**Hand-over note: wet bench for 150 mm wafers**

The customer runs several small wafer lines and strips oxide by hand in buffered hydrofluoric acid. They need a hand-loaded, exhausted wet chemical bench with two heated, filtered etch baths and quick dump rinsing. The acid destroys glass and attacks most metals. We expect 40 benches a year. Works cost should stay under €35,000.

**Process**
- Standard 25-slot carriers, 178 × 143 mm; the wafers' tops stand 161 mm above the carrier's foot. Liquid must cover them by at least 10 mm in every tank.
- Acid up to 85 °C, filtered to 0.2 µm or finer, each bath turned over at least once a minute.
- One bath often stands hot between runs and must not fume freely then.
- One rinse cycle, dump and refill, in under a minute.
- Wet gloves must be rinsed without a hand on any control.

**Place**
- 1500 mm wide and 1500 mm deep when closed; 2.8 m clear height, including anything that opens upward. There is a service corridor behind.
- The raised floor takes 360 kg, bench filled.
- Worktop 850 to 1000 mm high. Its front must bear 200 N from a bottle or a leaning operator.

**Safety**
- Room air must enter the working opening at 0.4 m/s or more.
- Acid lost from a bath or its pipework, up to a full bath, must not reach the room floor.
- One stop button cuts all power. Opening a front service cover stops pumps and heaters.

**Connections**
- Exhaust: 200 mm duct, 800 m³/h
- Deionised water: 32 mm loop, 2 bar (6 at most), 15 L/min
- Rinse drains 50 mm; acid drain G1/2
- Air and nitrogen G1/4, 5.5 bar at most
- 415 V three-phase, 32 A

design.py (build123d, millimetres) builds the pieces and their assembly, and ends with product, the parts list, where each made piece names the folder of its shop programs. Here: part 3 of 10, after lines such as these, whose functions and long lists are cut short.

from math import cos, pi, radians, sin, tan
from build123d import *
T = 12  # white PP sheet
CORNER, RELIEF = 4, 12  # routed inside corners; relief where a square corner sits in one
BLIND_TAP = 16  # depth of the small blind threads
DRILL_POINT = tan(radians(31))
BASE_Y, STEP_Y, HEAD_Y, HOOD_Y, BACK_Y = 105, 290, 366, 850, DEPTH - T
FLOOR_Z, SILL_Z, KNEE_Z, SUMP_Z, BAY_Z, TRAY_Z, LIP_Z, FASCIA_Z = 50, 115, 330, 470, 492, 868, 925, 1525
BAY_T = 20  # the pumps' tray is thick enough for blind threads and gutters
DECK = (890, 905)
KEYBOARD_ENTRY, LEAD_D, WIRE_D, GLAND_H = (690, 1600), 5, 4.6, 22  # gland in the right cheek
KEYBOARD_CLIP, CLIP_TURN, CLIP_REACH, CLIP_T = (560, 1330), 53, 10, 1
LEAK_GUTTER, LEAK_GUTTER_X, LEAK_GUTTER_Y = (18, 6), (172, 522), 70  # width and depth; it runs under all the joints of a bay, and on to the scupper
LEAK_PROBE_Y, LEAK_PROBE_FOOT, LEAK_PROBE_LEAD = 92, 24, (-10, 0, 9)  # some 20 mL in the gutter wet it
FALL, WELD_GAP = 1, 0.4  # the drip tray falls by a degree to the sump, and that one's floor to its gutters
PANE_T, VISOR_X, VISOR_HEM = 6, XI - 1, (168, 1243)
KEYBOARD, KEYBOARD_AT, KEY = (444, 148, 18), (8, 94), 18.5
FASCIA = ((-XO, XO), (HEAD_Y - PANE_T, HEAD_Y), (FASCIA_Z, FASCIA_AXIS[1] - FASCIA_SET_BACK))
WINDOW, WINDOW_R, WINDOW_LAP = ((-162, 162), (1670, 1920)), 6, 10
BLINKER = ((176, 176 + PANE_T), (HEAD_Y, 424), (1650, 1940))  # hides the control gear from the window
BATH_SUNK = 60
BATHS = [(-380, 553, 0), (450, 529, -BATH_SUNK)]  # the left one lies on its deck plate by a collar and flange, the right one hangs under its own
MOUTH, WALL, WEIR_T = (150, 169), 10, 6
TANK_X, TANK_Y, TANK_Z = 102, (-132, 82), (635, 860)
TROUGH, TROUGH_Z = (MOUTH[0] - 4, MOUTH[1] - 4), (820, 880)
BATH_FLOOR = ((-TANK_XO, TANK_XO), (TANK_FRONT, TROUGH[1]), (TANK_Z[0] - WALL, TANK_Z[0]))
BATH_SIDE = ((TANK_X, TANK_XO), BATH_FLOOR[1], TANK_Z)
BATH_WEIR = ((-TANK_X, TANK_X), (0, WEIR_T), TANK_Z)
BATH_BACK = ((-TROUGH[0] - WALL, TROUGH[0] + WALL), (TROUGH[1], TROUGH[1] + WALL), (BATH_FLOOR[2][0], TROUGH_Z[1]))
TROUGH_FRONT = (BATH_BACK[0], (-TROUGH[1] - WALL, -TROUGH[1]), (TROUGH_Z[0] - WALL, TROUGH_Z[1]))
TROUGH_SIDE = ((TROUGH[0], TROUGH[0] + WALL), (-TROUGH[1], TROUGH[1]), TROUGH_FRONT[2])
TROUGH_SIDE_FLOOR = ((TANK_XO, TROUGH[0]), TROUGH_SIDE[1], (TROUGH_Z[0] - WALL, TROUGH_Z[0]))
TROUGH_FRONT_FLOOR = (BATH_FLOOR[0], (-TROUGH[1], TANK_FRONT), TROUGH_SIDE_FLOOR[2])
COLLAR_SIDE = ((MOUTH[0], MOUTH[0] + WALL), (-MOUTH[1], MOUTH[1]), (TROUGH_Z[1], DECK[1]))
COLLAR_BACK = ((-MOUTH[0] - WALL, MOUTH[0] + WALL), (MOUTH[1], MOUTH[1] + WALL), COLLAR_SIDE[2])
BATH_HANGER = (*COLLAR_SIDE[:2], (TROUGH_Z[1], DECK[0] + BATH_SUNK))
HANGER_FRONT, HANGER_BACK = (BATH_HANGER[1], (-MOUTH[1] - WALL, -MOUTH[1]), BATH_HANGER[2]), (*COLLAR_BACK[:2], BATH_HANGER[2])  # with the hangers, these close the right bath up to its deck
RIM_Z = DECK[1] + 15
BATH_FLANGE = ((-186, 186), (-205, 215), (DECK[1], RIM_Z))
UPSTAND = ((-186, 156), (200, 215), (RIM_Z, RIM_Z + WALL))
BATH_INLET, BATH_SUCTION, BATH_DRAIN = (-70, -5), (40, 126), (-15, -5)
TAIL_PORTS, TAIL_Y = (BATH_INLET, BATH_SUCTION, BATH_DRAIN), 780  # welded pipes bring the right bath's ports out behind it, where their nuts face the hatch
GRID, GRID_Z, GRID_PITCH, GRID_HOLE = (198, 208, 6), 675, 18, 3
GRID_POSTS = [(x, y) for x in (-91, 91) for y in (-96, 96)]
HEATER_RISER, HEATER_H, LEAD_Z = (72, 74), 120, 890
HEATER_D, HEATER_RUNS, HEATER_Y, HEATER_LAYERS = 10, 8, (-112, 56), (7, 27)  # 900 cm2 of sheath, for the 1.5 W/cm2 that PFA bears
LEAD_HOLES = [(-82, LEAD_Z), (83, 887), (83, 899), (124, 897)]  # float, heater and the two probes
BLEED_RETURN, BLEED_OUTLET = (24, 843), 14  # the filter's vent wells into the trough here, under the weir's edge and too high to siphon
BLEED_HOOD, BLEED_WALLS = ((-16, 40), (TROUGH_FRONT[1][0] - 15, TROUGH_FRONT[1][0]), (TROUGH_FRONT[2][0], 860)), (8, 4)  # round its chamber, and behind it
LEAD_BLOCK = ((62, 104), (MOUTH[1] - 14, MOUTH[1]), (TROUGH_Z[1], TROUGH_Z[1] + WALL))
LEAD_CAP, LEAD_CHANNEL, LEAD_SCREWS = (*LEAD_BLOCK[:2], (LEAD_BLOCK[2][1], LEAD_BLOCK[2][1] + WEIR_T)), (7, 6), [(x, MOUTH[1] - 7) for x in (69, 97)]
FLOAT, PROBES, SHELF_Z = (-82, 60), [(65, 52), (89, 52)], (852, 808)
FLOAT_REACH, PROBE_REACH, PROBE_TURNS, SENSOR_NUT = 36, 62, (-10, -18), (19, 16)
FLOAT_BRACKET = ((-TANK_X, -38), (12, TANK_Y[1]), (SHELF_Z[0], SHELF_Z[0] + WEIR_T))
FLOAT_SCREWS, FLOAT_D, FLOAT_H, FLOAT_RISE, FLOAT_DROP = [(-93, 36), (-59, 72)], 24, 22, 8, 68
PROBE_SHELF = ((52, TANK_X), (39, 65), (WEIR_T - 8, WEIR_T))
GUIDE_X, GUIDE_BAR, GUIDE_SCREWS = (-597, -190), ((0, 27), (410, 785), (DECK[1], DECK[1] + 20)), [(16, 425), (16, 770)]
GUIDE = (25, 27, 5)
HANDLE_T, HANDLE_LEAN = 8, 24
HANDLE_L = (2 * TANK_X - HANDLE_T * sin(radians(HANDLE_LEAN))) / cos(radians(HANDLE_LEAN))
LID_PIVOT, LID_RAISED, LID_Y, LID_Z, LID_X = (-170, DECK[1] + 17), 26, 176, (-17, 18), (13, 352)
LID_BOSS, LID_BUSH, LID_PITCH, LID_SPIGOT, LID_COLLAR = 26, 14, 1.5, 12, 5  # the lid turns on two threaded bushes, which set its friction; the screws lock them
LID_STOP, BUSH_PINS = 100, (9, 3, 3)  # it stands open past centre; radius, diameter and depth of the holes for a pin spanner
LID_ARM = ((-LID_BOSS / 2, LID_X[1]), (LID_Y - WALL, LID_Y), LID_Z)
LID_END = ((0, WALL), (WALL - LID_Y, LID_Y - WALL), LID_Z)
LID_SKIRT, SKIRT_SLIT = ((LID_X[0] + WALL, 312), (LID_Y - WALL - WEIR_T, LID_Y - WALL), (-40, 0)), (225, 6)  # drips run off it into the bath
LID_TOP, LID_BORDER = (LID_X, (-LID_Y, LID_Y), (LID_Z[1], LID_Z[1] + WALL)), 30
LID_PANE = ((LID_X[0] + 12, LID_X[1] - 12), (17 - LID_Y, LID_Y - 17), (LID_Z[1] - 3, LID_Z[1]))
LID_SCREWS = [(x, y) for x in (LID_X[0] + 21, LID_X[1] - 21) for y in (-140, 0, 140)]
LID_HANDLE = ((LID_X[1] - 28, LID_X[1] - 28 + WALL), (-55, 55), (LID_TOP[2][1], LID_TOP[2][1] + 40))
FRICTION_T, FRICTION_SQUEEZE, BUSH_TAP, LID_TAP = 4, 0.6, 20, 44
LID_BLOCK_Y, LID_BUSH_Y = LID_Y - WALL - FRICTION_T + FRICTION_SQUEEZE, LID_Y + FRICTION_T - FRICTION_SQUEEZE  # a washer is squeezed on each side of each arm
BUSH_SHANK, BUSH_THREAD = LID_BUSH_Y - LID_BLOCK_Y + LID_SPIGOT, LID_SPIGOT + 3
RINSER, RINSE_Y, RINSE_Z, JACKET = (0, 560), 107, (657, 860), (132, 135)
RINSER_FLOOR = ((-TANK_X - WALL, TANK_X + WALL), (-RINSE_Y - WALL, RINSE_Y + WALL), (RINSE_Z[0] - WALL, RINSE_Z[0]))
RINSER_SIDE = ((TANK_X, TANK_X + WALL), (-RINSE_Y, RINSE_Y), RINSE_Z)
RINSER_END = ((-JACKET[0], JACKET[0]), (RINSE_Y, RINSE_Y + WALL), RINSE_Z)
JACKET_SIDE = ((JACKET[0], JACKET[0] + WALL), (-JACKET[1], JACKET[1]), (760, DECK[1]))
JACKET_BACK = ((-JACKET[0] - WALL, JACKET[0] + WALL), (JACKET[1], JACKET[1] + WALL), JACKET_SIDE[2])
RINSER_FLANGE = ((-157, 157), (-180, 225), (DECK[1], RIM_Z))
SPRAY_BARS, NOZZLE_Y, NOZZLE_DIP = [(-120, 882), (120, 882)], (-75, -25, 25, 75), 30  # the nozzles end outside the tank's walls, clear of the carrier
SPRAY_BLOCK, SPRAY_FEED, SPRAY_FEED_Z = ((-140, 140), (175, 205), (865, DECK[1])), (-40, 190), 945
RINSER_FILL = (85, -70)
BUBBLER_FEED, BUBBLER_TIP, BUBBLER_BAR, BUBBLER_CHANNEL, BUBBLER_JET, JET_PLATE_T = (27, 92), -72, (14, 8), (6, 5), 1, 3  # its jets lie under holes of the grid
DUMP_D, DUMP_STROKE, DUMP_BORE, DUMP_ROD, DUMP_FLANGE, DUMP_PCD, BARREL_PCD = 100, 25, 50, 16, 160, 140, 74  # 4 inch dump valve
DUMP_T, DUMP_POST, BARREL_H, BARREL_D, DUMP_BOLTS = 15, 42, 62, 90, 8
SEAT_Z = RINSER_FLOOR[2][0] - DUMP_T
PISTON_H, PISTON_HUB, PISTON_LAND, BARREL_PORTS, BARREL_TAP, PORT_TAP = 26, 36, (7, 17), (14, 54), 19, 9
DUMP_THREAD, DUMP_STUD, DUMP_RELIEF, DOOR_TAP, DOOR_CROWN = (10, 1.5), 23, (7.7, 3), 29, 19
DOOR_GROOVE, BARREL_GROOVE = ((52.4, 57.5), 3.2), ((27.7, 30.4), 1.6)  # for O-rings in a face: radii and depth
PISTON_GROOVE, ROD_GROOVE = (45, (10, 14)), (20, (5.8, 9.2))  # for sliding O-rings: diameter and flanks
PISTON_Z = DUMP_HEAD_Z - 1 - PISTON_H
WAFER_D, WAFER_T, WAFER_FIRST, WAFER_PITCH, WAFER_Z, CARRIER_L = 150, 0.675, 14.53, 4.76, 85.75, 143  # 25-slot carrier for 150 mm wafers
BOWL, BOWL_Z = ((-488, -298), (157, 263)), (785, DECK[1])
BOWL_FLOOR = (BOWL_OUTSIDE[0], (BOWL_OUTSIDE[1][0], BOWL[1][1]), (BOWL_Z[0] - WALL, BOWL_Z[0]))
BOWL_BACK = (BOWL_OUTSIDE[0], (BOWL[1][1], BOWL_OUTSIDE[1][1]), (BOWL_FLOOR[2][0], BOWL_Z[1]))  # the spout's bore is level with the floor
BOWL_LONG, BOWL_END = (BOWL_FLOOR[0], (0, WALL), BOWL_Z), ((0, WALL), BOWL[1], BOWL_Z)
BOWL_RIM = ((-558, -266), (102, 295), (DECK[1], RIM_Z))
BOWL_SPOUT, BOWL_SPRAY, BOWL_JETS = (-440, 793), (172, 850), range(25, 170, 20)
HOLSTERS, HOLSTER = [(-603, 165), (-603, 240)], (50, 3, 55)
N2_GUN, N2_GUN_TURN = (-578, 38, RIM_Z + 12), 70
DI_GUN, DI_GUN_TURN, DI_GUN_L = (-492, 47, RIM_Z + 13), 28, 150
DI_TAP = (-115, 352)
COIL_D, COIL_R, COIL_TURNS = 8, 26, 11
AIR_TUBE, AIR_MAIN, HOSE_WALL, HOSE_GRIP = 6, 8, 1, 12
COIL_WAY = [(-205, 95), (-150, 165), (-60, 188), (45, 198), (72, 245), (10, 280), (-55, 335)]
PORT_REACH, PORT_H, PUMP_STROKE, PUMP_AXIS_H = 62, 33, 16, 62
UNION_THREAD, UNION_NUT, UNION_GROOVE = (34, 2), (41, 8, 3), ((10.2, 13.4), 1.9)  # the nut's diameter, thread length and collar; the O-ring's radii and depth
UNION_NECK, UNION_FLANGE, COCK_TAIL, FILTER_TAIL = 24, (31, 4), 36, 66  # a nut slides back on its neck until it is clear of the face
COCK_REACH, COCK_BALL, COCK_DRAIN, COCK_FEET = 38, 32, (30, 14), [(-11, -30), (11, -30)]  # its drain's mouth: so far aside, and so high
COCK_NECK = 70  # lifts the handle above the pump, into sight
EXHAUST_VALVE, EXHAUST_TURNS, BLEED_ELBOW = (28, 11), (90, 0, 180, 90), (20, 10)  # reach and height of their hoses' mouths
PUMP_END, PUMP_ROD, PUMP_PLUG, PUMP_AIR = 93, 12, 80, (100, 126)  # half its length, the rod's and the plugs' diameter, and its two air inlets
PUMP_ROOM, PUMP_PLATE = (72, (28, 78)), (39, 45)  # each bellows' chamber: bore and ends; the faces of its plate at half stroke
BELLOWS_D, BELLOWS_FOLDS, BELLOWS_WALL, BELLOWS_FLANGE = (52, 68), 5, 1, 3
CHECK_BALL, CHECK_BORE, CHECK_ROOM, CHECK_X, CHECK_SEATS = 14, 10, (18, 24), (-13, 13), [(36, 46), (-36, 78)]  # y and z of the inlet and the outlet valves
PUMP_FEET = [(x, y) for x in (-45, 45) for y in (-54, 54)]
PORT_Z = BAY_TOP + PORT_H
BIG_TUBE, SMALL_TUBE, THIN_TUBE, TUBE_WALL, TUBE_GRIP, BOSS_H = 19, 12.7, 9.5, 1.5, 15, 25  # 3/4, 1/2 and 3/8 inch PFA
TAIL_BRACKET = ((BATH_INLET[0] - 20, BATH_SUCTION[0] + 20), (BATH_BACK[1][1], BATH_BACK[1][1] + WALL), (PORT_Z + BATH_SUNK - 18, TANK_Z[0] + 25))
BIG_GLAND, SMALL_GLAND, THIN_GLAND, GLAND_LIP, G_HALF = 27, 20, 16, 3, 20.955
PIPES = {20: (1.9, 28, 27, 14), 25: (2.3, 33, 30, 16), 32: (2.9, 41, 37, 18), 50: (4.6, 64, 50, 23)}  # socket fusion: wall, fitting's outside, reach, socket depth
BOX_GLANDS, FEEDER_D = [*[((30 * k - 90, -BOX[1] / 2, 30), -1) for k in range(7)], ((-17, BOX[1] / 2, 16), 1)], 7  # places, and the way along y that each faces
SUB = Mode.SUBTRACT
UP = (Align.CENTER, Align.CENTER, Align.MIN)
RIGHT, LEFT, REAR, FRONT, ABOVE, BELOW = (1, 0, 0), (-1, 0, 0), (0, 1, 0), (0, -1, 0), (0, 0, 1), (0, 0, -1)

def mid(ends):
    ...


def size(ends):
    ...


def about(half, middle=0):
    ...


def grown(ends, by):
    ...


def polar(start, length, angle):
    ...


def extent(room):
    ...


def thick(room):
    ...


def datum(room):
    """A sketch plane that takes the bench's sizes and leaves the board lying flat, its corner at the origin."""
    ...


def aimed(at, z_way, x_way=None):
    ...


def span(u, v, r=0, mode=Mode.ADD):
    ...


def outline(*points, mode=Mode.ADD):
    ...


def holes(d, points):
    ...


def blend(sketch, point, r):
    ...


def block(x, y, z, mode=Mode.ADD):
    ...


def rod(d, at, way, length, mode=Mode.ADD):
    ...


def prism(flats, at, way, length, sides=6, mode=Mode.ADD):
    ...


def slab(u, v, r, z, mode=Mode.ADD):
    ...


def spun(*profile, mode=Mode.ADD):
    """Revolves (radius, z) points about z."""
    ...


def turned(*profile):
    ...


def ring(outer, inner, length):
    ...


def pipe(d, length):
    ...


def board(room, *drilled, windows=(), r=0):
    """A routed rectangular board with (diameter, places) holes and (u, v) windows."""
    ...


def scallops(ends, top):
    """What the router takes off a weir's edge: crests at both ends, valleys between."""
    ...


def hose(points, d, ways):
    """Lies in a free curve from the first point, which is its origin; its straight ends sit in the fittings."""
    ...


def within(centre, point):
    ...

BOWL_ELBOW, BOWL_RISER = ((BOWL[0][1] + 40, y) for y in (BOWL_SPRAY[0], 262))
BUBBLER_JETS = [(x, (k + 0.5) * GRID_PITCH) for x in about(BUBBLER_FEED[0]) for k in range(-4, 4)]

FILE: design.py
def make_keyboard():
    # Each run of keys: row, first place and the keys' widths, in key pitches.
    runs = [(5.4, 0, [1]), (5.4, 2, [1] * 4), (5.4, 6.5, [1] * 4), (5.4, 11, [1] * 4), (5.4, 15.3, [1] * 3),
            (4, 0, [1] * 13 + [2]), (3, 0, [1.5] + [1] * 12), (2, 0, [1.75] + [1] * 12), (1, 0, [1.25] + [1] * 11 + [2.75]), (0, 0, [1.25] * 3 + [6.25] + [1.25] * 4),
            (4, 15.3, [1] * 3), (3, 15.3, [1] * 3), (1, 16.3, [1]), (0, 15.3, [1] * 3),
            (4, 18.6, [1] * 4), (3, 18.6, [1] * 3), (2, 18.6, [1] * 3), (1, 18.6, [1] * 3), (0, 18.6, [2, 1])]
    keys = [(first + sum(widths[:k]), row, wide, 1) for row, first, widths in runs for k, wide in enumerate(widths)]
    keys += [(13.75, 2, 1.25, 2), (21.6, 2, 1, 2), (21.6, 0, 1, 2)]
    left, low, top = -11.3 * KEY, 12 - KEYBOARD[1] / 2, KEYBOARD[2]
    with BuildPart() as part:
        slab(about(KEYBOARD[0] / 2), about(KEYBOARD[1] / 2), 8, (0, top))
        fillet(part.edges().group_by(Axis.Z)[-1], 3)
        with BuildSketch(Plane.XY.offset(top)):
            for x, y, wide, deep in keys:
                span(grown((left + x * KEY, left + (x + wide) * KEY), -0.6), grown((low + y * KEY, low + (y + deep) * KEY), -0.6))
        extrude(amount=6, taper=18)
        for k in range(3):
            rod(11, (left + (15.8 + k) * KEY, low + 2.5 * KEY, top), ABOVE, 2)
            rod(3, (left + (19.3 + k) * KEY, low + 6 * KEY, top), BELOW, 1, SUB)
    return part.part


def make_fascia():
    with BuildPart() as part:
        with BuildSketch(datum(FASCIA)):
            span(*extent(FASCIA), 3)
            span(*WINDOW, WINDOW_R, SUB)
        extrude(amount=PANE_T)
        with BuildSketch(datum(FASCIA)):
            span(*[grown(ends, WINDOW_LAP) for ends in WINDOW], WINDOW_R)
        extrude(amount=PANE_T / 2, mode=SUB)
    return part.part


def make_monitor_blinker():
    return board(BLINKER)


def make_monitor_window():
    wide, high = (size(ends) + 2 * WINDOW_LAP - 0.6 for ends in WINDOW)
    with BuildPart() as part:
        slab(about(wide / 2), about(high / 2), WINDOW_R, (0, PANE_T / 2))
    return part.part


# ---- Etch baths: PVDF, routed and welded
def weir(room, ends):
    with BuildPart() as part:
        with BuildSketch(datum(room)):
            span(*extent(room))
            add(scallops(ends, room[2][1]), mode=SUB)
        extrude(amount=thick(room))
    return part.part


def make_bath_weir():
    return weir(BATH_WEIR, BATH_WEIR[0])


def make_bath_side():
    """A weir along the tank; behind it, the side of the pump's well."""
    with BuildPart() as part:
        add(weir(BATH_SIDE, TANK_Y))
        with BuildSketch(datum(BATH_SIDE)):
            span((TANK_Y[1] + WEIR_T, TROUGH[1] + 20), (TROUGH_Z[0], TANK_Z[1] + 20), CORNER)
        extrude(amount=WEIR_T, mode=SUB)
    return part.part

def make_bath_floor():
    return board(BATH_FLOOR, (BIG_TUBE - 2 * TUBE_WALL, [BATH_INLET, BATH_SUCTION]), (10, [BATH_DRAIN]))


def make_bath_back():
    with BuildPart() as part:
        with BuildSketch(datum(BATH_BACK)) as face:
            span(BATH_BACK[0], TROUGH_FRONT[2])
            span(BATH_FLOOR[0], BATH_BACK[2])
            for x in BATH_FLOOR[0]:
                blend(face, (x, TROUGH_FRONT[2][0]), 2 * CORNER)
        extrude(amount=WALL)
    return part.part


def make_trough_front():
    return board(TROUGH_FRONT, (BLEED_OUTLET, [BLEED_RETURN]))


def make_bleed_hood():
    """Welded outside the trough. The filter's bleed enters from below, and spends its speed in the flooded chamber, well aside of the outlet."""
    (u, v), (rim, back) = extent(BLEED_HOOD), BLEED_WALLS
    with BuildPart() as part:
        add(board(BLEED_HOOD))
        with BuildSketch(datum(BLEED_HOOD)):
            span(grown(u, -rim), grown(v, -rim), CORNER)
        extrude(amount=thick(BLEED_HOOD) - back, mode=SUB)
        rod(5, (-u[0], 0, thick(BLEED_HOOD) / 2), REAR, rim, SUB)
    return part.part


def make_trough_side():
    return board(TROUGH_SIDE)


def make_trough_side_floor():
    return board(TROUGH_SIDE_FLOOR)


def make_trough_front_floor():
    return board(TROUGH_FRONT_FLOOR)


def make_bath_hanger():
    return board(BATH_HANGER)


def make_collar_side():
    return board(COLLAR_SIDE)


def make_collar_front():
    return board(COLLAR_BACK)


def lead_wall(room):
    """Stands on the bath's back, with three slots for the four leads."""
    with BuildPart() as part:
        with BuildSketch(datum(room)):
            span(*extent(room))
            for x, z in dict(LEAD_HOLES).items():
                with Locations((x, TROUGH_Z[1])):
                    SlotCenterToCenter(2 * (z - TROUGH_Z[1]), LEAD_CHANNEL[0], rotation=90, mode=SUB)
        extrude(amount=WALL)
    return part.part


def make_collar_back():
    return lead_wall(COLLAR_BACK)


def make_hanger_back():
    return lead_wall(HANGER_BACK)


def make_lead_block():
    """The heater's lead lies in its channel, under a screwed cap."""
    with BuildPart() as part:
        add(board(LEAD_BLOCK, (4, LEAD_SCREWS)))
        with BuildSketch(datum(LEAD_BLOCK).offset(WALL)):
            span(about(LEAD_CHANNEL[0] / 2, mid(LEAD_BLOCK[0])), LEAD_BLOCK[1])
        extrude(amount=-LEAD_CHANNEL[1], mode=SUB)
    return part.part


def make_lead_cap():
    with BuildPart() as part:
        add(board(LEAD_CAP))
        with Locations(datum(LEAD_CAP).offset(WEIR_T)), Locations(*LEAD_SCREWS):
            CounterSinkHole(2.25, 4.5, counter_sink_angle=90)
    return part.part


def make_bath_flange():
    return board(BATH_FLANGE, windows=[[about(half) for half in MOUTH]], r=CORNER)


def make_upstand():
    return board(UPSTAND)


def make_grid():
    """Spreads the inflow and carries the wafer carrier, in baths and rinser."""
    with BuildPart() as part:
        with BuildSketch() as face:
            Rectangle(*GRID[:2])
            chamfer(face.vertices(), 4)
            with GridLocations(GRID_PITCH, GRID_PITCH, 10, 12):
                Circle(GRID_HOLE / 2, mode=SUB)
            holes(5.5, GRID_POSTS)
            span(about(6, HEATER_RISER[0]), (HEATER_RISER[1] - mid(TANK_Y) - 8, GRID[1]), CORNER, SUB)
        extrude(amount=GRID[2])
    return part.part


def make_bath_post():
    high = GRID_Z - GRID[2] - TANK_Z[0]
    return turned((0, 0), (7, 0), (7, high), (2.5, high), (2.5, high - BLIND_TAP), (0, high - BLIND_TAP))


def float_corner(bore, screw_hole, high):
    (left, right), (front, back) = extent(FLOAT_BRACKET)
    with BuildPart() as part:
        with BuildSketch(datum(FLOAT_BRACKET)):
            outline((left, front), (left + 4, front), (right, back - 4), (right, back), (left, back))
            holes(bore, [FLOAT])
            holes(screw_hole, FLOAT_SCREWS)
        extrude(amount=high)
    return part.part


def make_float_bracket():
    return float_corner(12, 4.5, WEIR_T)


def make_float_gusset():
    """Welded into the tank's corner; the float comes out through it with its bracket."""
    return float_corner(FLOAT_D + 2, 4, WALL)


def make_probe_shelf():
    return board(PROBE_SHELF, (10, PROBES))


def make_probe_guide():
    return board(PROBE_SHELF, (6.5, PROBES), (3, [within(PROBES[1], (8, 0))]))


def sensor_head(reach):
    """The sealed elbow through which a sensor's lead leaves, toward the rear."""
    rise = LEAD_Z - SHELF_Z[0] - WEIR_T
    rod(12, (0, 0, SENSOR_NUT[1]), ABOVE, rise - 9)
    rod(11, (0, 0, rise), REAR, reach - 18)
    prism(19, (0, reach, rise), FRONT, 20, 8)


def make_float_switch():
    clip, shoulder = -FLOAT_DROP, FLOAT_H + FLOAT_RISE - FLOAT_DROP
    with BuildPart() as part:
        spun((0, clip - 4), (4, clip - 4), (4, clip - 2), (3, clip - 2), (3, clip), (4, clip), (4, shoulder), (6, shoulder), (6, 0), (0, 0))
        prism(SENSOR_NUT[0], (0, 0, 0), ABOVE, SENSOR_NUT[1], 8)
        sensor_head(FLOAT_REACH)
    return part.part


def make_float():
    return ring(FLOAT_D, 8.6, FLOAT_H)


def make_float_clip():
    with BuildPart() as part:
        with BuildSketch():
            Circle(7)
            Circle(3, mode=SUB)
            span(about(2.6), (0, 8), mode=SUB)
        extrude(amount=-2)
    return part.part


def make_probe():
    with BuildPart() as part:
        rod(6, (0, 0, -80), ABOVE, 80 + SENSOR_NUT[1])
        sensor_head(PROBE_REACH)
    return part.part


def make_probe_gland():
    """Screwed into the shelf first; the probe is pushed through it, turned as needed, and clamped."""
    with BuildPart() as part:
        rod(10, (0, 0, 0), BELOW, thick(PROBE_SHELF))
        prism(SENSOR_NUT[0], (0, 0, 0), ABOVE, SENSOR_NUT[1], 8)
        Hole(3)
    return part.part


def make_heater():
    """A sheathed element in two layers, on feet under the grid; its cold end rises in the corner."""
    (x, y), (low, high) = HEATER_RISER, HEATER_LAYERS
    runs = [(x * (1 - 2 * k / (HEATER_RUNS - 1)), along) for k in range(HEATER_RUNS) for along in HEATER_Y[:: (-1, 1)[k % 2]]]
    with BuildPart() as part:
        with BuildLine() as way:
            FilletPolyline(*[(*p, low) for p in runs], *[(*p, high) for p in runs[:0:-1]], (x, y, high), (x, y, HEATER_H), radius=9)
        with BuildSketch(Plane(origin=(*runs[0], low), z_dir=FRONT)):
            Circle(HEATER_D / 2)
        sweep(path=way.wire())
        for foot in (-70, 15):
            block(about(x + 8), about(4, foot), (0, high + 3))
    return part.part


def weld_boss(d):
    """A weld-on compression connector with its nut."""
    with BuildPart() as part:
        rod(d + 9, (0, 0, 0), ABOVE, BOSS_H)
        prism(d + 13, (0, 0, BOSS_H - TUBE_GRIP), ABOVE, TUBE_GRIP, 8)
        rod(d - 2 * TUBE_WALL, (0, 0, 0), ABOVE, BOSS_H, SUB)
        rod(d, (0, 0, BOSS_H), BELOW, TUBE_GRIP, SUB)
    return part.part


def make_long_bath_elbow():
    """Welded under the floor at z = 0; the tube comes in along x, level with the pump."""
    drop = BATH_FLOOR[2][0] - PORT_Z
    axis, mouth = (0, 0, -drop), (BOSS_H + TUBE_GRIP, 0, -drop)
    with BuildPart() as part:
        rod(BIG_TUBE + 9, (0, 0, 0), BELOW, drop + 15)
        rod(BIG_TUBE + 7, axis, RIGHT, BOSS_H)
        prism(BIG_TUBE + 13, mouth, LEFT, TUBE_GRIP, 8)
        rod(BIG_TUBE - 2, (0, 0, 0), BELOW, drop + 9, SUB)
        rod(BIG_TUBE - 2 * TUBE_WALL, axis, RIGHT, BOSS_H, SUB)
        rod(BIG_TUBE, mouth, LEFT, TUBE_GRIP, SUB)
    return part.part


def make_bath_elbow():
    """Welded under the right bath's floor at z = 0; a tail pipe is fused into its socket, along y."""
    (wall, outside, reach, socket), drop = PIPES[20], BATH_FLOOR[2][0] - BATH_SUNK - PORT_Z
    with BuildPart() as part:
        rod(outside, (0, 0, 0), BELOW, drop + 15)
        rod(outside - 2, (0, 0, -drop), REAR, reach)
        rod(BIG_TUBE - 2, (0, 0, 0), BELOW, drop + 9, SUB)
        rod(20 - 2 * wall, (0, 0, -drop), REAR, reach, SUB)
        rod(20, (0, reach, -drop), FRONT, socket, SUB)
    return part.part


def tail_pipe(port):
    return pipe(20, TAIL_Y - BATHS[1][1] - port[1] - stop_of(20))


def make_long_tail():
    return tail_pipe(BATH_INLET)


def make_short_tail():
    return tail_pipe(BATH_SUCTION)


def make_tail_bracket():
    """Takes the spanner's force off the elbows' welds."""
    return board(TAIL_BRACKET, (20 + WELD_GAP, [(x, PORT_Z + BATH_SUNK) for x, _ in TAIL_PORTS]), r=CORNER)


def make_large_connector():
    return weld_boss(BIG_TUBE)


def make_small_connector():
    return weld_boss(SMALL_TUBE)


def make_guide_bar():
    return board(GUIDE_BAR, (5, GUIDE_SCREWS))


def make_splash_guide():
    (wide, high, wall), length = GUIDE, size(GUIDE_BAR[1])
    with BuildPart() as part:
        block((0, wide), (0, length), (0, wall))
        block((0, wall), (0, length), (0, high))
        for x, y in GUIDE_SCREWS:
            rod(5.5, (x, y - GUIDE_BAR[1][0], 0), ABOVE, wall, SUB)
    return part.part


def make_carrier_handle():
    edge = [(36, 20), (28, 52), (0, 83), (0, 89), (10, 89), (84, 22), (HANDLE_L - 32, 13)]
    with BuildPart() as part:
        with BuildSketch():
            outline(*edge, *[(x, -y) for x, y in edge[::-1]])
            with Locations((HANDLE_L - 19, 0)):
                Circle(19)
                Circle(13, mode=SUB)
        extrude(amount=HANDLE_T)
        with BuildSketch(Plane.XY.offset(HANDLE_T)):
            for s in (-1, 1):
                outline((40, 2 * s), (HANDLE_L - 42, 2 * s), (HANDLE_L - 42, 11 * s), (40, 19 * s))
                outline((39, 24 * s), (77, 24 * s), (13, 80 * s), (32, 54 * s))
        extrude(amount=-5, mode=SUB)
        with Locations(*[(x, 10) for x in (50, 62, 76)]):
            Hole(2)
        for y in about(62):
            block((8, 22), about(2, y), (0, HANDLE_T))  # with the tips, these hook over the carrier's flange
    return part.part


# ---- Lid of the right bath
def make_lid_arm():
    with BuildPart() as part:
        with BuildSketch(datum(LID_ARM)):
            outline(polar((0, 0), LID_BOSS / 2, -105), (LID_X[0], LID_Z[0]), (LID_X[1], LID_Z[0]), (LID_X[1], LID_Z[1]), (LID_X[0], LID_Z[1]), polar((0, 0), LID_BOSS / 2, 108))
            Circle(LID_BOSS / 2)
            Circle(LID_BUSH / 2 + 0.1, mode=SUB)
        extrude(amount=WALL)
    return part.part


def make_lid_end():
    return board(LID_END)


def make_lid_skirt():
    x, wide = SKIRT_SLIT
    with BuildPart() as part:
        with BuildSketch(datum(LID_SKIRT)):
            span(*extent(LID_SKIRT))
            with Locations((x, LID_SKIRT[2][0])):
                SlotOverall(2 * (LID_Z[0] - LID_SKIRT[2][0]), wide, rotation=90, mode=SUB)
        extrude(amount=WEIR_T)
    return part.part


def make_lid_top():
    return board(LID_TOP, (4, LID_SCREWS), windows=[[grown(ends, -LID_BORDER) for ends in extent(LID_TOP)]])


def make_lid_pane():
    return board(LID_PANE, (5.5, LID_SCREWS))  # the holes leave it room to grow with the heat


def make_lid_handle():
    u, (low, top) = extent(LID_HANDLE)
    with BuildPart() as part:
        with BuildSketch(datum(LID_HANDLE)) as bow:
            span(u, (low, top))
            fillet(bow.vertices().group_by(Axis.Y)[-1], 8 + T)
            span(grown(u, -T), (low - T, top - T), 8, SUB)
        extrude(amount=WALL)
    return part.part


def lid_block_section():
    back, crown = -LID_TOP[2][1], polar((0, 0), LID_X[0], LID_STOP)
    return [(back, LID_Z[0]), (11, LID_Z[0]), (11, 6), crown, (back, crown[1] + (back - crown[0]) * tan(radians(LID_STOP - 90)))]


def make_lid_block():
    """The lid turns on its ends, and leans on its sloping top when open."""
    with BuildPart() as part:
        with BuildSketch(Plane.XZ):
            outline(*lid_block_section())
        extrude(amount=LID_BLOCK_Y, both=True)
        for way in (FRONT, REAR):
            for d, deep in ((6, LID_TAP), (LID_BUSH, BUSH_TAP)):
                rod(d, (0, -way[1] * LID_BLOCK_Y, 0), way, deep, SUB)
            with Locations(aimed((0, way[1] * (BUSH_TAP - LID_BLOCK_Y), 0), way)):
                Cone((LID_BUSH - LID_PITCH) / 2, 0, DRILL_POINT * (LID_BUSH - LID_PITCH) / 2, align=UP, mode=SUB)
    return part.part


def make_lid_bush():
    """Its collar bears on the outer washer at z = 0."""
    r, (pin_r, pin_d, pin_deep) = LID_BUSH / 2, BUSH_PINS
    with BuildPart() as part:
        spun((3.3, -BUSH_SHANK), (r - 1, -BUSH_SHANK), (r, 1 - BUSH_SHANK), (r, 0), (LID_BOSS / 2, 0), (LID_BOSS / 2, LID_COLLAR), (3.3, LID_COLLAR))
        for x in about(pin_r):
            rod(pin_d, (x, 0, LID_COLLAR), BELOW, pin_deep, SUB)
    return part.part


def make_lid_friction_washer():
    return ring(LID_BOSS, LID_BUSH + 0.4, FRICTION_T)


# ---- Quick dump rinser: natural PP
def make_rinser_floor():
    return board(RINSER_FLOOR, (DUMP_D, [(0, 0)]), (10, [RINSER_FILL]), (5, [BUBBLER_FEED]))


def bubbler_run(wide):
    x, back = BUBBLER_FEED
    with Locations((0, back)):
        SlotCenterToCenter(2 * x, wide)
    with Locations(*[(side, mid((BUBBLER_TIP, back))) for side in about(x)]):
        SlotCenterToCenter(back - BUBBLER_TIP, wide, rotation=90)


def bubbler_blank(high, d, points):
    wide = BUBBLER_BAR[0]
    with BuildSketch(mode=Mode.PRIVATE) as plan:
        bubbler_run(wide)
        for x in about(BUBBLER_FEED[0] - wide / 2):
            blend(plan, (x, BUBBLER_FEED[1] - wide / 2), CORNER)
        holes(d, points)
    extrude(plan.sketch, high)


def make_bubbler():
    """Stirs the rinse with nitrogen. It is welded down on the rinser's floor, and bridges the dump opening."""
    with BuildPart() as part:
        bubbler_blank(BUBBLER_BAR[1], 4, [BUBBLER_FEED])
        with BuildSketch(Plane.XY.offset(BUBBLER_BAR[1])):
            bubbler_run(BUBBLER_CHANNEL[0])
        extrude(amount=-BUBBLER_CHANNEL[1], mode=SUB)
    return part.part


def make_jet_plate():
    """Welded over the bubbler's channel."""
    with BuildPart() as part:
        bubbler_blank(JET_PLATE_T, BUBBLER_JET, BUBBLER_JETS)
    return part.part


def make_rinser_side():
    return weir(RINSER_SIDE, RINSER_SIDE[1])


def make_rinser_end():
    return weir(RINSER_END, about(TANK_X))


def make_jacket_side():
    return board(JACKET_SIDE)


def make_jacket_front():
    return board(JACKET_BACK)


def make_jacket_back():
    return board(JACKET_BACK, (20, SPRAY_BARS))


def make_rinser_flange():
    return board(RINSER_FLANGE, (SMALL_GLAND, [SPRAY_FEED]), windows=[[about(half) for half in JACKET]], r=CORNER)


def make_rinser_post():
    return ring(14, 5, GRID_Z - GRID[2] - RINSE_Z[0])


def make_spray_bar():
    with BuildPart() as part:
        add(ring(20, 12, JACKET[1] + SPRAY_BLOCK[1][0] + 6))
        for y in NOZZLE_Y:
            rod(6, (0, 0, JACKET[1] + y), RIGHT, 10, SUB)
            rod(12, (9, 0, JACKET[1] + y), RIGHT, 1, SUB)
    return part.part


def make_spray_block():
    """From the middle of its front face, at the height of the bars."""
    (left, right), deep, z = SPRAY_BLOCK[0], size(SPRAY_BLOCK[1]), SPRAY_BARS[0][1]
    with BuildPart() as part:
        block((left, right), (0, deep), (SPRAY_BLOCK[2][0] - z, SPRAY_BLOCK[2][1] - z))
        rod(12, (left, deep / 2, 0), RIGHT, right - left, SUB)
        rod(10, (SPRAY_FEED[0], deep / 2, 0), ABOVE, 30, SUB)
        for x, _ in SPRAY_BARS:
            rod(20, (x, 0, 0), REAR, 6, SUB)
            rod(10, (x, 0, 0), REAR, deep / 2, SUB)
    return part.part


def make_spray_plug():
    return turned((0, -8), (6, -8), (6, 0), (9, 0), (9, 3), (0, 3))


def make_spray_nozzle():
    with BuildPart() as part:
        prism(9, (0, 0, 0), ABOVE, 5)
        spun((0, -4), (3, -4), (3, 5), (4, 5), (2.5, 9), (0, 9))
        rod(1.5, (0, 0, -4), ABOVE, 13, SUB)
    return part.part


def make_spray_elbow():
    rise = SPRAY_FEED_Z - RIM_Z
    with BuildPart() as part:
        rod(SMALL_GLAND, (0, 0, -14), ABOVE, 14)
        rod(25, (0, 0, 0), ABOVE, rise + 13)
        rod(21, (0, 0, rise), LEFT, 30)
        prism(27, (-22, 0, rise), LEFT, 23, 8)
        rod(10, (0, 0, -14), ABOVE, rise + 20, SUB)
        rod(9.5, (0, 0, rise), LEFT, 45, SUB)
        rod(SMALL_TUBE, (-30, 0, rise), LEFT, TUBE_GRIP, SUB)
    return part.part


def bolt_circle(d):
    return [polar((0, 0), d / 2, (k + 0.5) * 360 / DUMP_BOLTS) for k in range(DUMP_BOLTS)]


def make_dump_seat():
    with BuildPart() as part:
        add(ring(DUMP_FLANGE, DUMP_D, DUMP_T))
        with Locations(*bolt_circle(DUMP_PCD)):
            Hole(3)
    return part.part


def make_dump_door():
    """Its sealing face is z = 0; the crown sheds the water."""
    ((inner, outer), deep), stud = DOOR_GROOVE, DUMP_THREAD[0] / 2
    return turned((stud, -DUMP_T), (60, -DUMP_T), (60, 0), (outer, 0), (outer, -deep), (inner, -deep), (inner, 0), (48, 0), (12, DOOR_CROWN), (0, DOOR_CROWN),
                  (0, DOOR_TAP - DUMP_T), (stud, DOOR_TAP - DUMP_T))


def make_dump_piston():
    r, shoulder = DUMP_BORE / 2 - 0.15, SEAT_Z - DUMP_T - PISTON_Z
    stem, stud, root, tip = DUMP_ROD / 2 - 0.1, DUMP_THREAD[0] / 2, DUMP_RELIEF[0] / 2, shoulder + DUMP_STUD
    hub, (low, high), groove, (below, above) = PISTON_HUB / 2, PISTON_LAND, PISTON_GROOVE[0] / 2, PISTON_GROOVE[1]
    return turned((0, 0), (hub, 0), (hub, low), (r, low), (r, below), (groove, below), (groove, above), (r, above), (r, high), (hub, high), (hub, PISTON_H), (stem, PISTON_H),
                  (stem, shoulder - 2), (stem - 0.7, shoulder), (root, shoulder), (root, shoulder + DUMP_RELIEF[1]), (stud, shoulder + DUMP_RELIEF[1]), (stud, tip - stud + root), (root, tip), (0, tip))


def make_dump_cylinder_head():
    bore, groove, (below, above) = DUMP_ROD / 2, ROD_GROOVE[0] / 2, ROD_GROOVE[1]
    with BuildPart() as part:
        spun((bore, 0), (DUMP_FLANGE / 2, 0), (DUMP_FLANGE / 2, DUMP_T), (bore, DUMP_T), (bore, above), (groove, above), (groove, below), (bore, below))
        with Locations(*bolt_circle(DUMP_PCD)):
            Hole(3.3)
        with Locations(*[(*p, DUMP_T) for p in bolt_circle(BARREL_PCD)]):
            CounterSinkHole(3.3, 6.72, counter_sink_angle=90)
    return part.part


def make_dump_cylinder_barrel():
    r, bore, floor = BARREL_D / 2, DUMP_BORE / 2, BARREL_H - 1 - PISTON_H - DUMP_STROKE
    (inner, outer), deep = BARREL_GROOVE
    with BuildPart() as part:
        spun((0, 0), (r, 0), (r, BARREL_H), (outer, BARREL_H), (outer, BARREL_H - deep), (inner, BARREL_H - deep), (inner, BARREL_H),
             (bore + 0.7, BARREL_H), (bore, BARREL_H - 2), (bore, floor), (0, floor))
        for p in bolt_circle(BARREL_PCD):
            rod(6, (*p, BARREL_H), BELOW, BARREL_TAP, SUB)
        for z in BARREL_PORTS:  # M5 air ports
            rod(5, (0, r, z), FRONT, PORT_TAP, SUB)
            rod(3, (0, r, z), FRONT, r - bore + 1, SUB)
    return part.part


def make_dump_post():
    return ring(14, 6.6, DUMP_POST)


def make_air_nipple():
    with BuildPart() as part:
        rod(5, (0, 0, -5), ABOVE, 5)
        prism(10, (0, 0, 0), ABOVE, 18)
        rod(2.5, (0, 0, -5), ABOVE, 23, SUB)
        rod(AIR_TUBE, (0, 0, 18), BELOW, HOSE_GRIP, SUB)
    return part.part


def o_ring(bore, cord):
    with BuildPart() as part:
        Torus((bore + cord) / 2, cord / 2)
    return part.part


def make_carrier():
    """The standard 25-slot carrier for 150 mm wafers. Stands on z = 0, its H-bar end at y = 0."""
    wall = [(45, 0), (52, 0), (52, 18), (82, 62), (82, 118), (89, 118), (89, 124), (68, 124), (68, 68), (45, 33)]
    with BuildPart() as part:
        with BuildSketch(Plane.XZ):
            outline(*wall)
            outline(*[(-x, z) for x, z in wall])
        extrude(amount=-CARRIER_L)
        block(about(70), (0, 6), (60, 76))
        block(about(70), (CARRIER_L - 4, CARRIER_L), (60, 124))
        with BuildSketch(*[Plane.XZ.offset(-WAFER_FIRST - k * WAFER_PITCH) for k in range(25)]):
            with Locations((0, 137)):
                SlotCenterToCenter(100, WAFER_D + 2, rotation=90)
        extrude(amount=0.85, both=True, mode=SUB)
    return part.part


def make_wafer():
    with BuildPart() as part:
        with BuildSketch():
            Circle(WAFER_D / 2)
            span(about(40), (69.27, 80), mode=SUB)  # the 57.5 flat
        extrude(amount=WAFER_T / 2, both=True)
    return part.part


# ---- Glove wash and guns
def make_bowl_floor():
    return board(BOWL_FLOOR)


def make_bowl_front():
    return board(BOWL_LONG)


def make_bowl_back():
    return board(BOWL_BACK, (20, [BOWL_SPOUT]))


def make_bowl_left():
    return board(BOWL_END)


def make_bowl_right():
    return board(BOWL_END, (20, [BOWL_SPRAY]))


def make_bowl_rim():
    return board(BOWL_RIM, windows=[BOWL], r=CORNER)


def make_bowl_spout():
    return pipe(20, STEP_Y + T + 20 - BOWL[1][1])


def make_bowl_spray():
    with BuildPart() as part:
        add(ring(20, 12, BOWL_ELBOW[0] - stop_of(20) - BOWL[0][0]))
        for z in BOWL_JETS:
            rod(1.5, (0, 0, z), RIGHT, 10, SUB)
    return part.part


def make_holster():
    return ring(HOLSTER[0], HOLSTER[0] - 2 * HOLSTER[1], HOLSTER[2])


def make_nitrogen_gun():
    with BuildPart() as part:
        slab((24, 135), (-10, 14), 4, about(12))
        chamfer(part.edges().group_by(Axis.Z)[-1], 1.5)
        with Locations(aimed((125, 14, 0), REAR)):
            Cone(6, 3, 14, align=UP)
        rod(4, (24, 0, 0), RIGHT, 103, SUB)
        rod(2, (125, 0, 0), REAR, 28, SUB)
    return part.part


def make_nitrogen_trigger():
    with BuildPart() as part:
        with BuildSketch(Plane.XY.offset(-9)):
            outline((30, -10), (30, -22), (122, -17), (126, -10))
        extrude(amount=14)
    return part.part


def make_nitrogen_nut():
    with BuildPart() as part:
        with BuildSketch(Plane.YZ):
            RegularPolygon(12, 8, major_radius=False, rotation=22.5)
        extrude(amount=17)
        rod(16, (17, 0, 0), RIGHT, 7)
        rod(4, (0, 0, 0), RIGHT, 24, SUB)
        rod(AIR_TUBE, (0, 0, 0), RIGHT, HOSE_GRIP, SUB)
    return part.part


def make_water_gun():
    """Lies on its side: valve head with rose and hanging loop, lever with its paddle, waisted grip and hose nut."""
    with BuildPart() as part:
        slab((0, 44), about(13), 6, about(13))
        fillet(part.edges().group_by(Axis.Z)[-1], 5)
        with BuildSketch():
            with BuildLine():
                Spline((40, 10), (62, 9.5), (100, 12.5), (130, 10))
                Polyline((130, 10), (130, 0), (40, 0), (40, 10))
            make_face()
        revolve(axis=Axis.X)
        with BuildSketch(Plane.YZ.offset(DI_GUN_L)):
            RegularPolygon(13, 8, major_radius=False, rotation=22.5)
        extrude(amount=-22)
        with Locations(aimed((18, 13, 0), REAR)):
            Cone(5, 9, 12, align=UP)
        with BuildSketch():
            outline((32, 12), (38, 12), (42, 17), (90, 21), (90, 25), (32, 21))
        extrude(amount=5, both=True)
        with BuildSketch(Plane.XZ.offset(-25)):
            span((84, 114), about(13), 7)
        extrude(amount=4)
        with BuildSketch(Plane.XZ):
            with Locations((50, 4)):
                Ellipse(34, 26)
                Ellipse(28, 20, mode=SUB)
            span((0, 100), (-30, 6), mode=SUB)
        extrude(amount=5, both=True)
        rod(5, (DI_GUN_L, 0, 0), LEFT, DI_GUN_L - 14, SUB)
        rod(4, (18, 0, 0), REAR, 25, SUB)
        rod(COIL_D, (DI_GUN_L, 0, 0), LEFT, HOSE_GRIP, SUB)
    return part.part


def coil_points():
    way, steps = Spline(*COIL_WAY), 8 * COIL_TURNS
    points = [(*polar(DI_GUN, DI_GUN_L, DI_GUN_TURN), DI_GUN[2]), (-320, 126, 931), (-262, 96, 926), (-232, 74, 912)]
    for k in range(steps - 3):
        centre, side, turn = way @ (k / steps), (way % (k / steps)).cross(Vector(ABOVE)), k * pi / 4
        points.append(centre + side * COIL_R * sin(turn) + Vector(0, 0, DECK[1] + COIL_D / 2 + 0.8 + COIL_R * (1 - cos(turn))))
    return [*points, (DI_TAP[0] + 18, DI_TAP[1] - 6, DECK[1] + 66), (*DI_TAP, DECK[1] + 25)]


def make_coiled_hose():
    return hose(coil_points(), COIL_D, [(*polar((0, 0), 1, DI_GUN_TURN), 0), BELOW])

def make_nitrogen_hose():
    points = [N2_GUN, (-596, -15, 945), (-600, -32, 998), (-600, 5, 1037), (-600, 75, 1026), (-602, 150, 968), (*HOLSTERS[0], TRAY_Z + T + 20)]
    return hose(points, AIR_TUBE, [(*polar((0, 0), -1, N2_GUN_TURN), 0), BELOW])


def bulkhead(thread, flats, high, bore, tubes=None):
    """Screwed into a sheet from z = 0 downward; a union takes one tube from below and one from above."""
    with BuildPart() as part:
        rod(thread, (0, 0, -T), ABOVE, T)
        prism(flats, (0, 0, 0), ABOVE, 6)
        prism(flats - 2, (0, 0, 6), ABOVE, high - 6, 8)
        Hole(bore / 2)
        if tubes:
            rod(tubes[0], (0, 0, -T), ABOVE, TUBE_GRIP, SUB)
            rod(tubes[1], (0, 0, high), BELOW, HOSE_GRIP, SUB)
    return part.part


def welded_gland(d, flats, high, bore, sheet=T):
    """Passes a sheet from z = 0 downward, and is welded to it all round on both faces; its nut seals on the tube."""
    with BuildPart() as part:
        rod(d, (0, 0, high), BELOW, high + sheet + GLAND_LIP)
        prism(flats, (0, 0, high), BELOW, high - 8, 8)
        Hole(bore / 2)
    return part.part


def make_large_gland():
    return welded_gland(BIG_GLAND, 32, 25, BIG_TUBE)


def make_small_gland():
    return welded_gland(SMALL_GLAND, 24, 22, SMALL_TUBE)


def make_drain_gland():
    return welded_gland(THIN_GLAND, 19, 18, THIN_TUBE, BAY_T)


def make_water_bulkhead():
    return bulkhead(SMALL_GLAND, 24, 25, COIL_D - 2, (SMALL_TUBE, COIL_D))


def make_nitrogen_bulkhead():
    body = welded_gland(12, 14, 20, 4)
    with BuildPart() as part:
        add(body)
        rod(AIR_TUBE, (0, 0, -T - GLAND_LIP), ABOVE, HOSE_GRIP, SUB)
        rod(AIR_TUBE, (0, 0, 20), BELOW, HOSE_GRIP, SUB)
    return part.part


def make_air_gland():
    return welded_gland(12, 14, 18, AIR_TUBE)


def make_box_gland():
    return bulkhead(16, 19, GLAND_H, FEEDER_D + 0.2)


def make_cable_gland():
    return bulkhead(16, 19, GLAND_H, LEAD_D + 0.5)


def reducing_gland(d):
    """Its seal is drawn as it closes on a round lead of this diameter."""
    body = bulkhead(16, 19, GLAND_H, 8)
    with BuildPart() as part:
        add(body)
        spun((d / 2, 3), (4, 1), (4, 9), (d / 2, 7))
    return part.part


def make_cable_clip():
    """A P-clip on z = 0; the cable runs along x."""
    r = LEAD_D / 2 + CLIP_T
    with BuildPart() as part:
        rod(2 * r, (-5, 0, r), RIGHT, 10)
        block(about(5), (-CLIP_REACH - 5, 0), (0, 2 * CLIP_T))
        rod(LEAD_D, (-5, 0, r), RIGHT, 10, SUB)
        rod(4.5, (0, -CLIP_REACH, 0), ABOVE, 2 * CLIP_T, SUB)
    return part.part


# ---- Circulation
def union_end(way):
    """The threaded half of a union, with a groove for an O-ring in its face."""
    face, ((inner, outer), sunk) = Vector(0, 0, PORT_H) + Vector(way) * PORT_REACH, UNION_GROOVE
    rod(UNION_THREAD[0], (0, 0, PORT_H), way, PORT_REACH)
    with BuildSketch(Plane(aimed(face, way))) as groove:
        Circle(outer)
        Circle(inner, mode=SUB)
    extrude(groove.sketch, -sunk, mode=SUB)


def union_tail(way, reach):
    """The flanged half, which carries the nut."""
    rod(UNION_NECK, (0, 0, PORT_H), way, reach)
    rod(UNION_FLANGE[0], Vector(0, 0, PORT_H) + Vector(way) * (reach - UNION_FLANGE[1]), way, UNION_FLANGE[1])


def port_bores(front_end, rear_end):
    """The bores of the front and the rear port end at these y."""
    for way, y in ((FRONT, front_end), (REAR, rear_end)):
        rod(BIG_TUBE - 2 * TUBE_WALL, (0, y, PORT_H), way, 2 * PORT_REACH, SUB)


def make_union_nut():
    """The union's faces meet at z = 0."""
    (d, engaged, collar), flange = UNION_NUT, UNION_FLANGE[1]
    with BuildPart() as part:
        ribbed_nut(d, (0, 0, -engaged), ABOVE, engaged + flange + collar)
        rod(UNION_THREAD[0], (0, 0, flange), BELOW, engaged + flange, SUB)
        rod(UNION_NECK + 0.4, (0, 0, flange), ABOVE, collar, SUB)
    return part.part


def make_pump_case():
    """Acid comes in at the rear, lifts an inlet ball into the chamber whose bellows shortens, and is driven past that chamber's outlet ball to the front."""
    (inlet_y, _), (outlet_y, outlet_z) = CHECK_SEATS
    (bore, room), gallery, down_y = PUMP_ROOM, outlet_z + CHECK_ROOM[1] - 6, -16
    with BuildPart() as part:
        slab(about(55), about(PORT_REACH - 1), 6, (0, 8))
        block(about(26), about(50), (8, 114))
        rod(92, (-PUMP_END, 0, PUMP_AXIS_H), RIGHT, 2 * PUMP_END)
        for ends in ((-PUMP_END, 5 - room[1]), (room[1] - 5, PUMP_END)):
            block(ends, about(48), (0, 112))
        union_end(FRONT)
        union_end(REAR)
        port_bores(down_y + 7, inlet_y - 7)
        rod(PUMP_ROD + 0.1, (-PUMP_END, 0, PUMP_AXIS_H), RIGHT, 2 * PUMP_END, SUB)
        for x, way in zip(CHECK_X, (LEFT, RIGHT)):
            rod(bore, (way[0] * room[0], 0, PUMP_AXIS_H), way, size(room), SUB)
            rod(PUMP_PLUG, (way[0] * room[1], 0, PUMP_AXIS_H), way, PUMP_END - room[1], SUB)
            for (y, seat), foot in zip(CHECK_SEATS, (PORT_H, PUMP_AXIS_H)):
                rod(CHECK_ROOM[0], (x, y, seat), ABOVE, CHECK_ROOM[1], SUB)
                rod(CHECK_BORE, (x, y, foot), ABOVE, seat - foot, SUB)
                rod(CHECK_BORE + 1, (x, y - 5 * y / abs(y), PUMP_AXIS_H), way, room[0], SUB)
        rod(12, (-19, inlet_y, PORT_H), RIGHT, 38, SUB)
        rod(CHECK_BORE, (CHECK_X[0], outlet_y, gallery), RIGHT, size(CHECK_X), SUB)
        rod(CHECK_BORE + 1, (0, outlet_y, gallery), REAR, down_y - outlet_y, SUB)
        rod(12, (0, down_y, PORT_H), ABOVE, gallery + 7 - PORT_H, SUB)
        for x in CHECK_X:
            for y, seat in CHECK_SEATS:
                rod(4, (x, y, seat + CHECK_ROOM[1]), BELOW, 9)  # limits the ball's lift
        for p in PUMP_FEET:
            rod(6.6, (*p, 0), ABOVE, 8, SUB)
    return part.part


def make_pump_check_ball():
    """As it lies on its seat, which is z = 0."""
    with BuildPart() as part:
        with Locations((0, 0, (CHECK_BALL**2 - CHECK_BORE**2) ** 0.5 / 2)):
            Sphere(CHECK_BALL / 2)
    return part.part


def make_pump_bellows():
    """Along z from the pump's middle, at half stroke. Air works inside it and acid outside; the plug clamps its flange."""
    (root, crest), near, far = (d / 2 for d in BELLOWS_D), PUMP_PLATE[1], PUMP_ROOM[1][1]
    step = (far - near - BELLOWS_WALL) / (2 * BELLOWS_FOLDS - 1)
    folds = [((crest, root + 2 * BELLOWS_WALL)[k % 2], near + BELLOWS_WALL + k * step) for k in range(2 * BELLOWS_FOLDS)]
    inside = [(r - 2 * BELLOWS_WALL, z) for r, z in folds[::-1]]
    flange = [(PUMP_PLUG / 2, far), (PUMP_PLUG / 2, far + BELLOWS_FLANGE), (root, far + BELLOWS_FLANGE)]
    return turned((PUMP_ROD / 2, near), (crest, near), *folds, *flange, *inside, (PUMP_ROD / 2, near + BELLOWS_WALL))


def make_pump_plug():
    """Along z from the pump's middle, with y up; its elbow leads the air into the bellows."""
    seat, (elbow_z, mouth), port_y = PUMP_ROOM[1][1] + BELLOWS_FLANGE, PUMP_AIR, 18
    rise = mouth - PUMP_AXIS_H - port_y
    with BuildPart() as part:
        rod(PUMP_PLUG, (0, 0, seat), ABOVE, PUMP_END - seat)
        block(about(6), about(6, port_y), (PUMP_END, elbow_z + 6))
        prism(10, (0, port_y, elbow_z), REAR, rise)
        rod(PUMP_ROD + 0.1, (0, 0, seat), ABOVE, PUMP_END - seat, SUB)
        rod(5, (0, port_y, seat), ABOVE, elbow_z + 3 - seat, SUB)
        rod(4, (0, port_y, elbow_z), REAR, rise, SUB)
        rod(AIR_TUBE, (0, port_y + rise, elbow_z), FRONT, HOSE_GRIP, SUB)
        for x in about(28):
            rod(6, (x, 0, PUMP_END), BELOW, 6, SUB)  # for a pin spanner
    return part.part


def make_quick_exhaust_valve():
    """Its stem plugs into the pump as far as z = 0. A bellows' spent air leaves by the cap, into the exhausted bay, and never goes back up the hose."""
    reach, high = EXHAUST_VALVE
    with BuildPart() as part:
        spun((0, -HOSE_GRIP), (AIR_TUBE / 2, -HOSE_GRIP), (AIR_TUBE / 2, 0), (10, 0), (10, 2 * high), (7, 2 * high), (7, 2 * high + 10), (0, 2 * high + 10))
        rod(12, (0, 0, high), RIGHT, reach)
        rod(4, (0, 0, high + 3), BELOW, high + 3 + HOSE_GRIP, SUB)
        rod(3.5, (0, 0, high), RIGHT, reach, SUB)
        rod(AIR_TUBE, (reach, 0, high), LEFT, HOSE_GRIP, SUB)
        rod(8, (0, 0, 2 * high - 4), ABOVE, 14, SUB)  # drawn with its disc on the exhaust seat
    return part.part


def loop_valve_body(hand):
    """The bath's tube comes from the rear, pump or filter stands on the side of its hand, and the drain leaves downward on the other."""
    centre, unit, drain = Vector(0, 0, PORT_H), (hand, 0, 0), (-hand * COCK_DRAIN[0], 0, COCK_DRAIN[1])
    with BuildPart() as part:
        slab(about(20), (-COCK_REACH, 20), 4, (0, 8))
        slab(about(20), about(20), 4, (8, PORT_H + 22))
        rod(24, centre, ABOVE, 22 + COCK_NECK)
        rod(28, centre, REAR, COCK_REACH)
        prism(32, (0, COCK_REACH, PORT_H), FRONT, TUBE_GRIP, 8)
        union_tail(unit, COCK_TAIL)
        rod(13, centre, (-hand, 0, 0), COCK_DRAIN[0])
        rod(15, drain, ABOVE, PORT_H + 8 - COCK_DRAIN[1])
        prism(17, drain, ABOVE, 8, 8)
        with Locations(centre):
            Sphere(COCK_BALL / 2 + 0.1, rotation=(0, 0, -90), mode=SUB)
        rod(9.2, centre, ABOVE, 22 + COCK_NECK, SUB)
        for way in (REAR, unit):
            rod(BIG_TUBE - 2 * TUBE_WALL, centre, way, COCK_REACH, SUB)
        rod(BIG_TUBE, (0, COCK_REACH, PORT_H), FRONT, TUBE_GRIP, SUB)
        rod(THIN_TUBE - 2 * TUBE_WALL, centre, (-hand, 0, 0), COCK_DRAIN[0], SUB)
        rod(THIN_TUBE - 2, drain, ABOVE, PORT_H + 4 - COCK_DRAIN[1], SUB)
        rod(THIN_TUBE, drain, ABOVE, HOSE_GRIP, SUB)
        for p in COCK_FEET:
            rod(6.6, (*p, 0), ABOVE, 8, SUB)
    return part.part


def make_loop_valve_handle():
    """With stem and T-port ball, whose bores its three arms show. As drawn the bath circulates; a quarter turn one way shuts the bath off
    and drains pump or filter, and a quarter turn the other way drains them all."""
    r = COCK_BALL / 2
    with BuildPart() as part:
        Sphere(r, rotation=(0, 0, 180))
        rod(9, (0, 0, 0), ABOVE, 30 + COCK_NECK)
        slab(about(6), about(26), 4, about(6, 32 + COCK_NECK))
        slab((0, 22), about(6), 4, about(6, 32 + COCK_NECK))
        rod(15, (0, -r, 0), REAR, 2 * r, SUB)
        rod(14.5, (0, 0, 0), RIGHT, r, SUB)
    return part.part


def make_leak_probe():
    """Its two electrodes reach down into the gutter, below the scupper's sill."""
    with BuildPart() as part:
        slab((LEAK_PROBE_LEAD[0], LEAK_PROBE_FOOT + 8), about(8), 3, (0, 8))
        slab(about(-LEAK_PROBE_LEAD[0]), about(8), 3, (0, 16))
        for x in about(5):
            rod(3, (x, 0, 0), BELOW, LEAK_GUTTER[1] - 1)
        rod(6.6, (LEAK_PROBE_FOOT, 0, 0), ABOVE, 8, SUB)
    return part.part
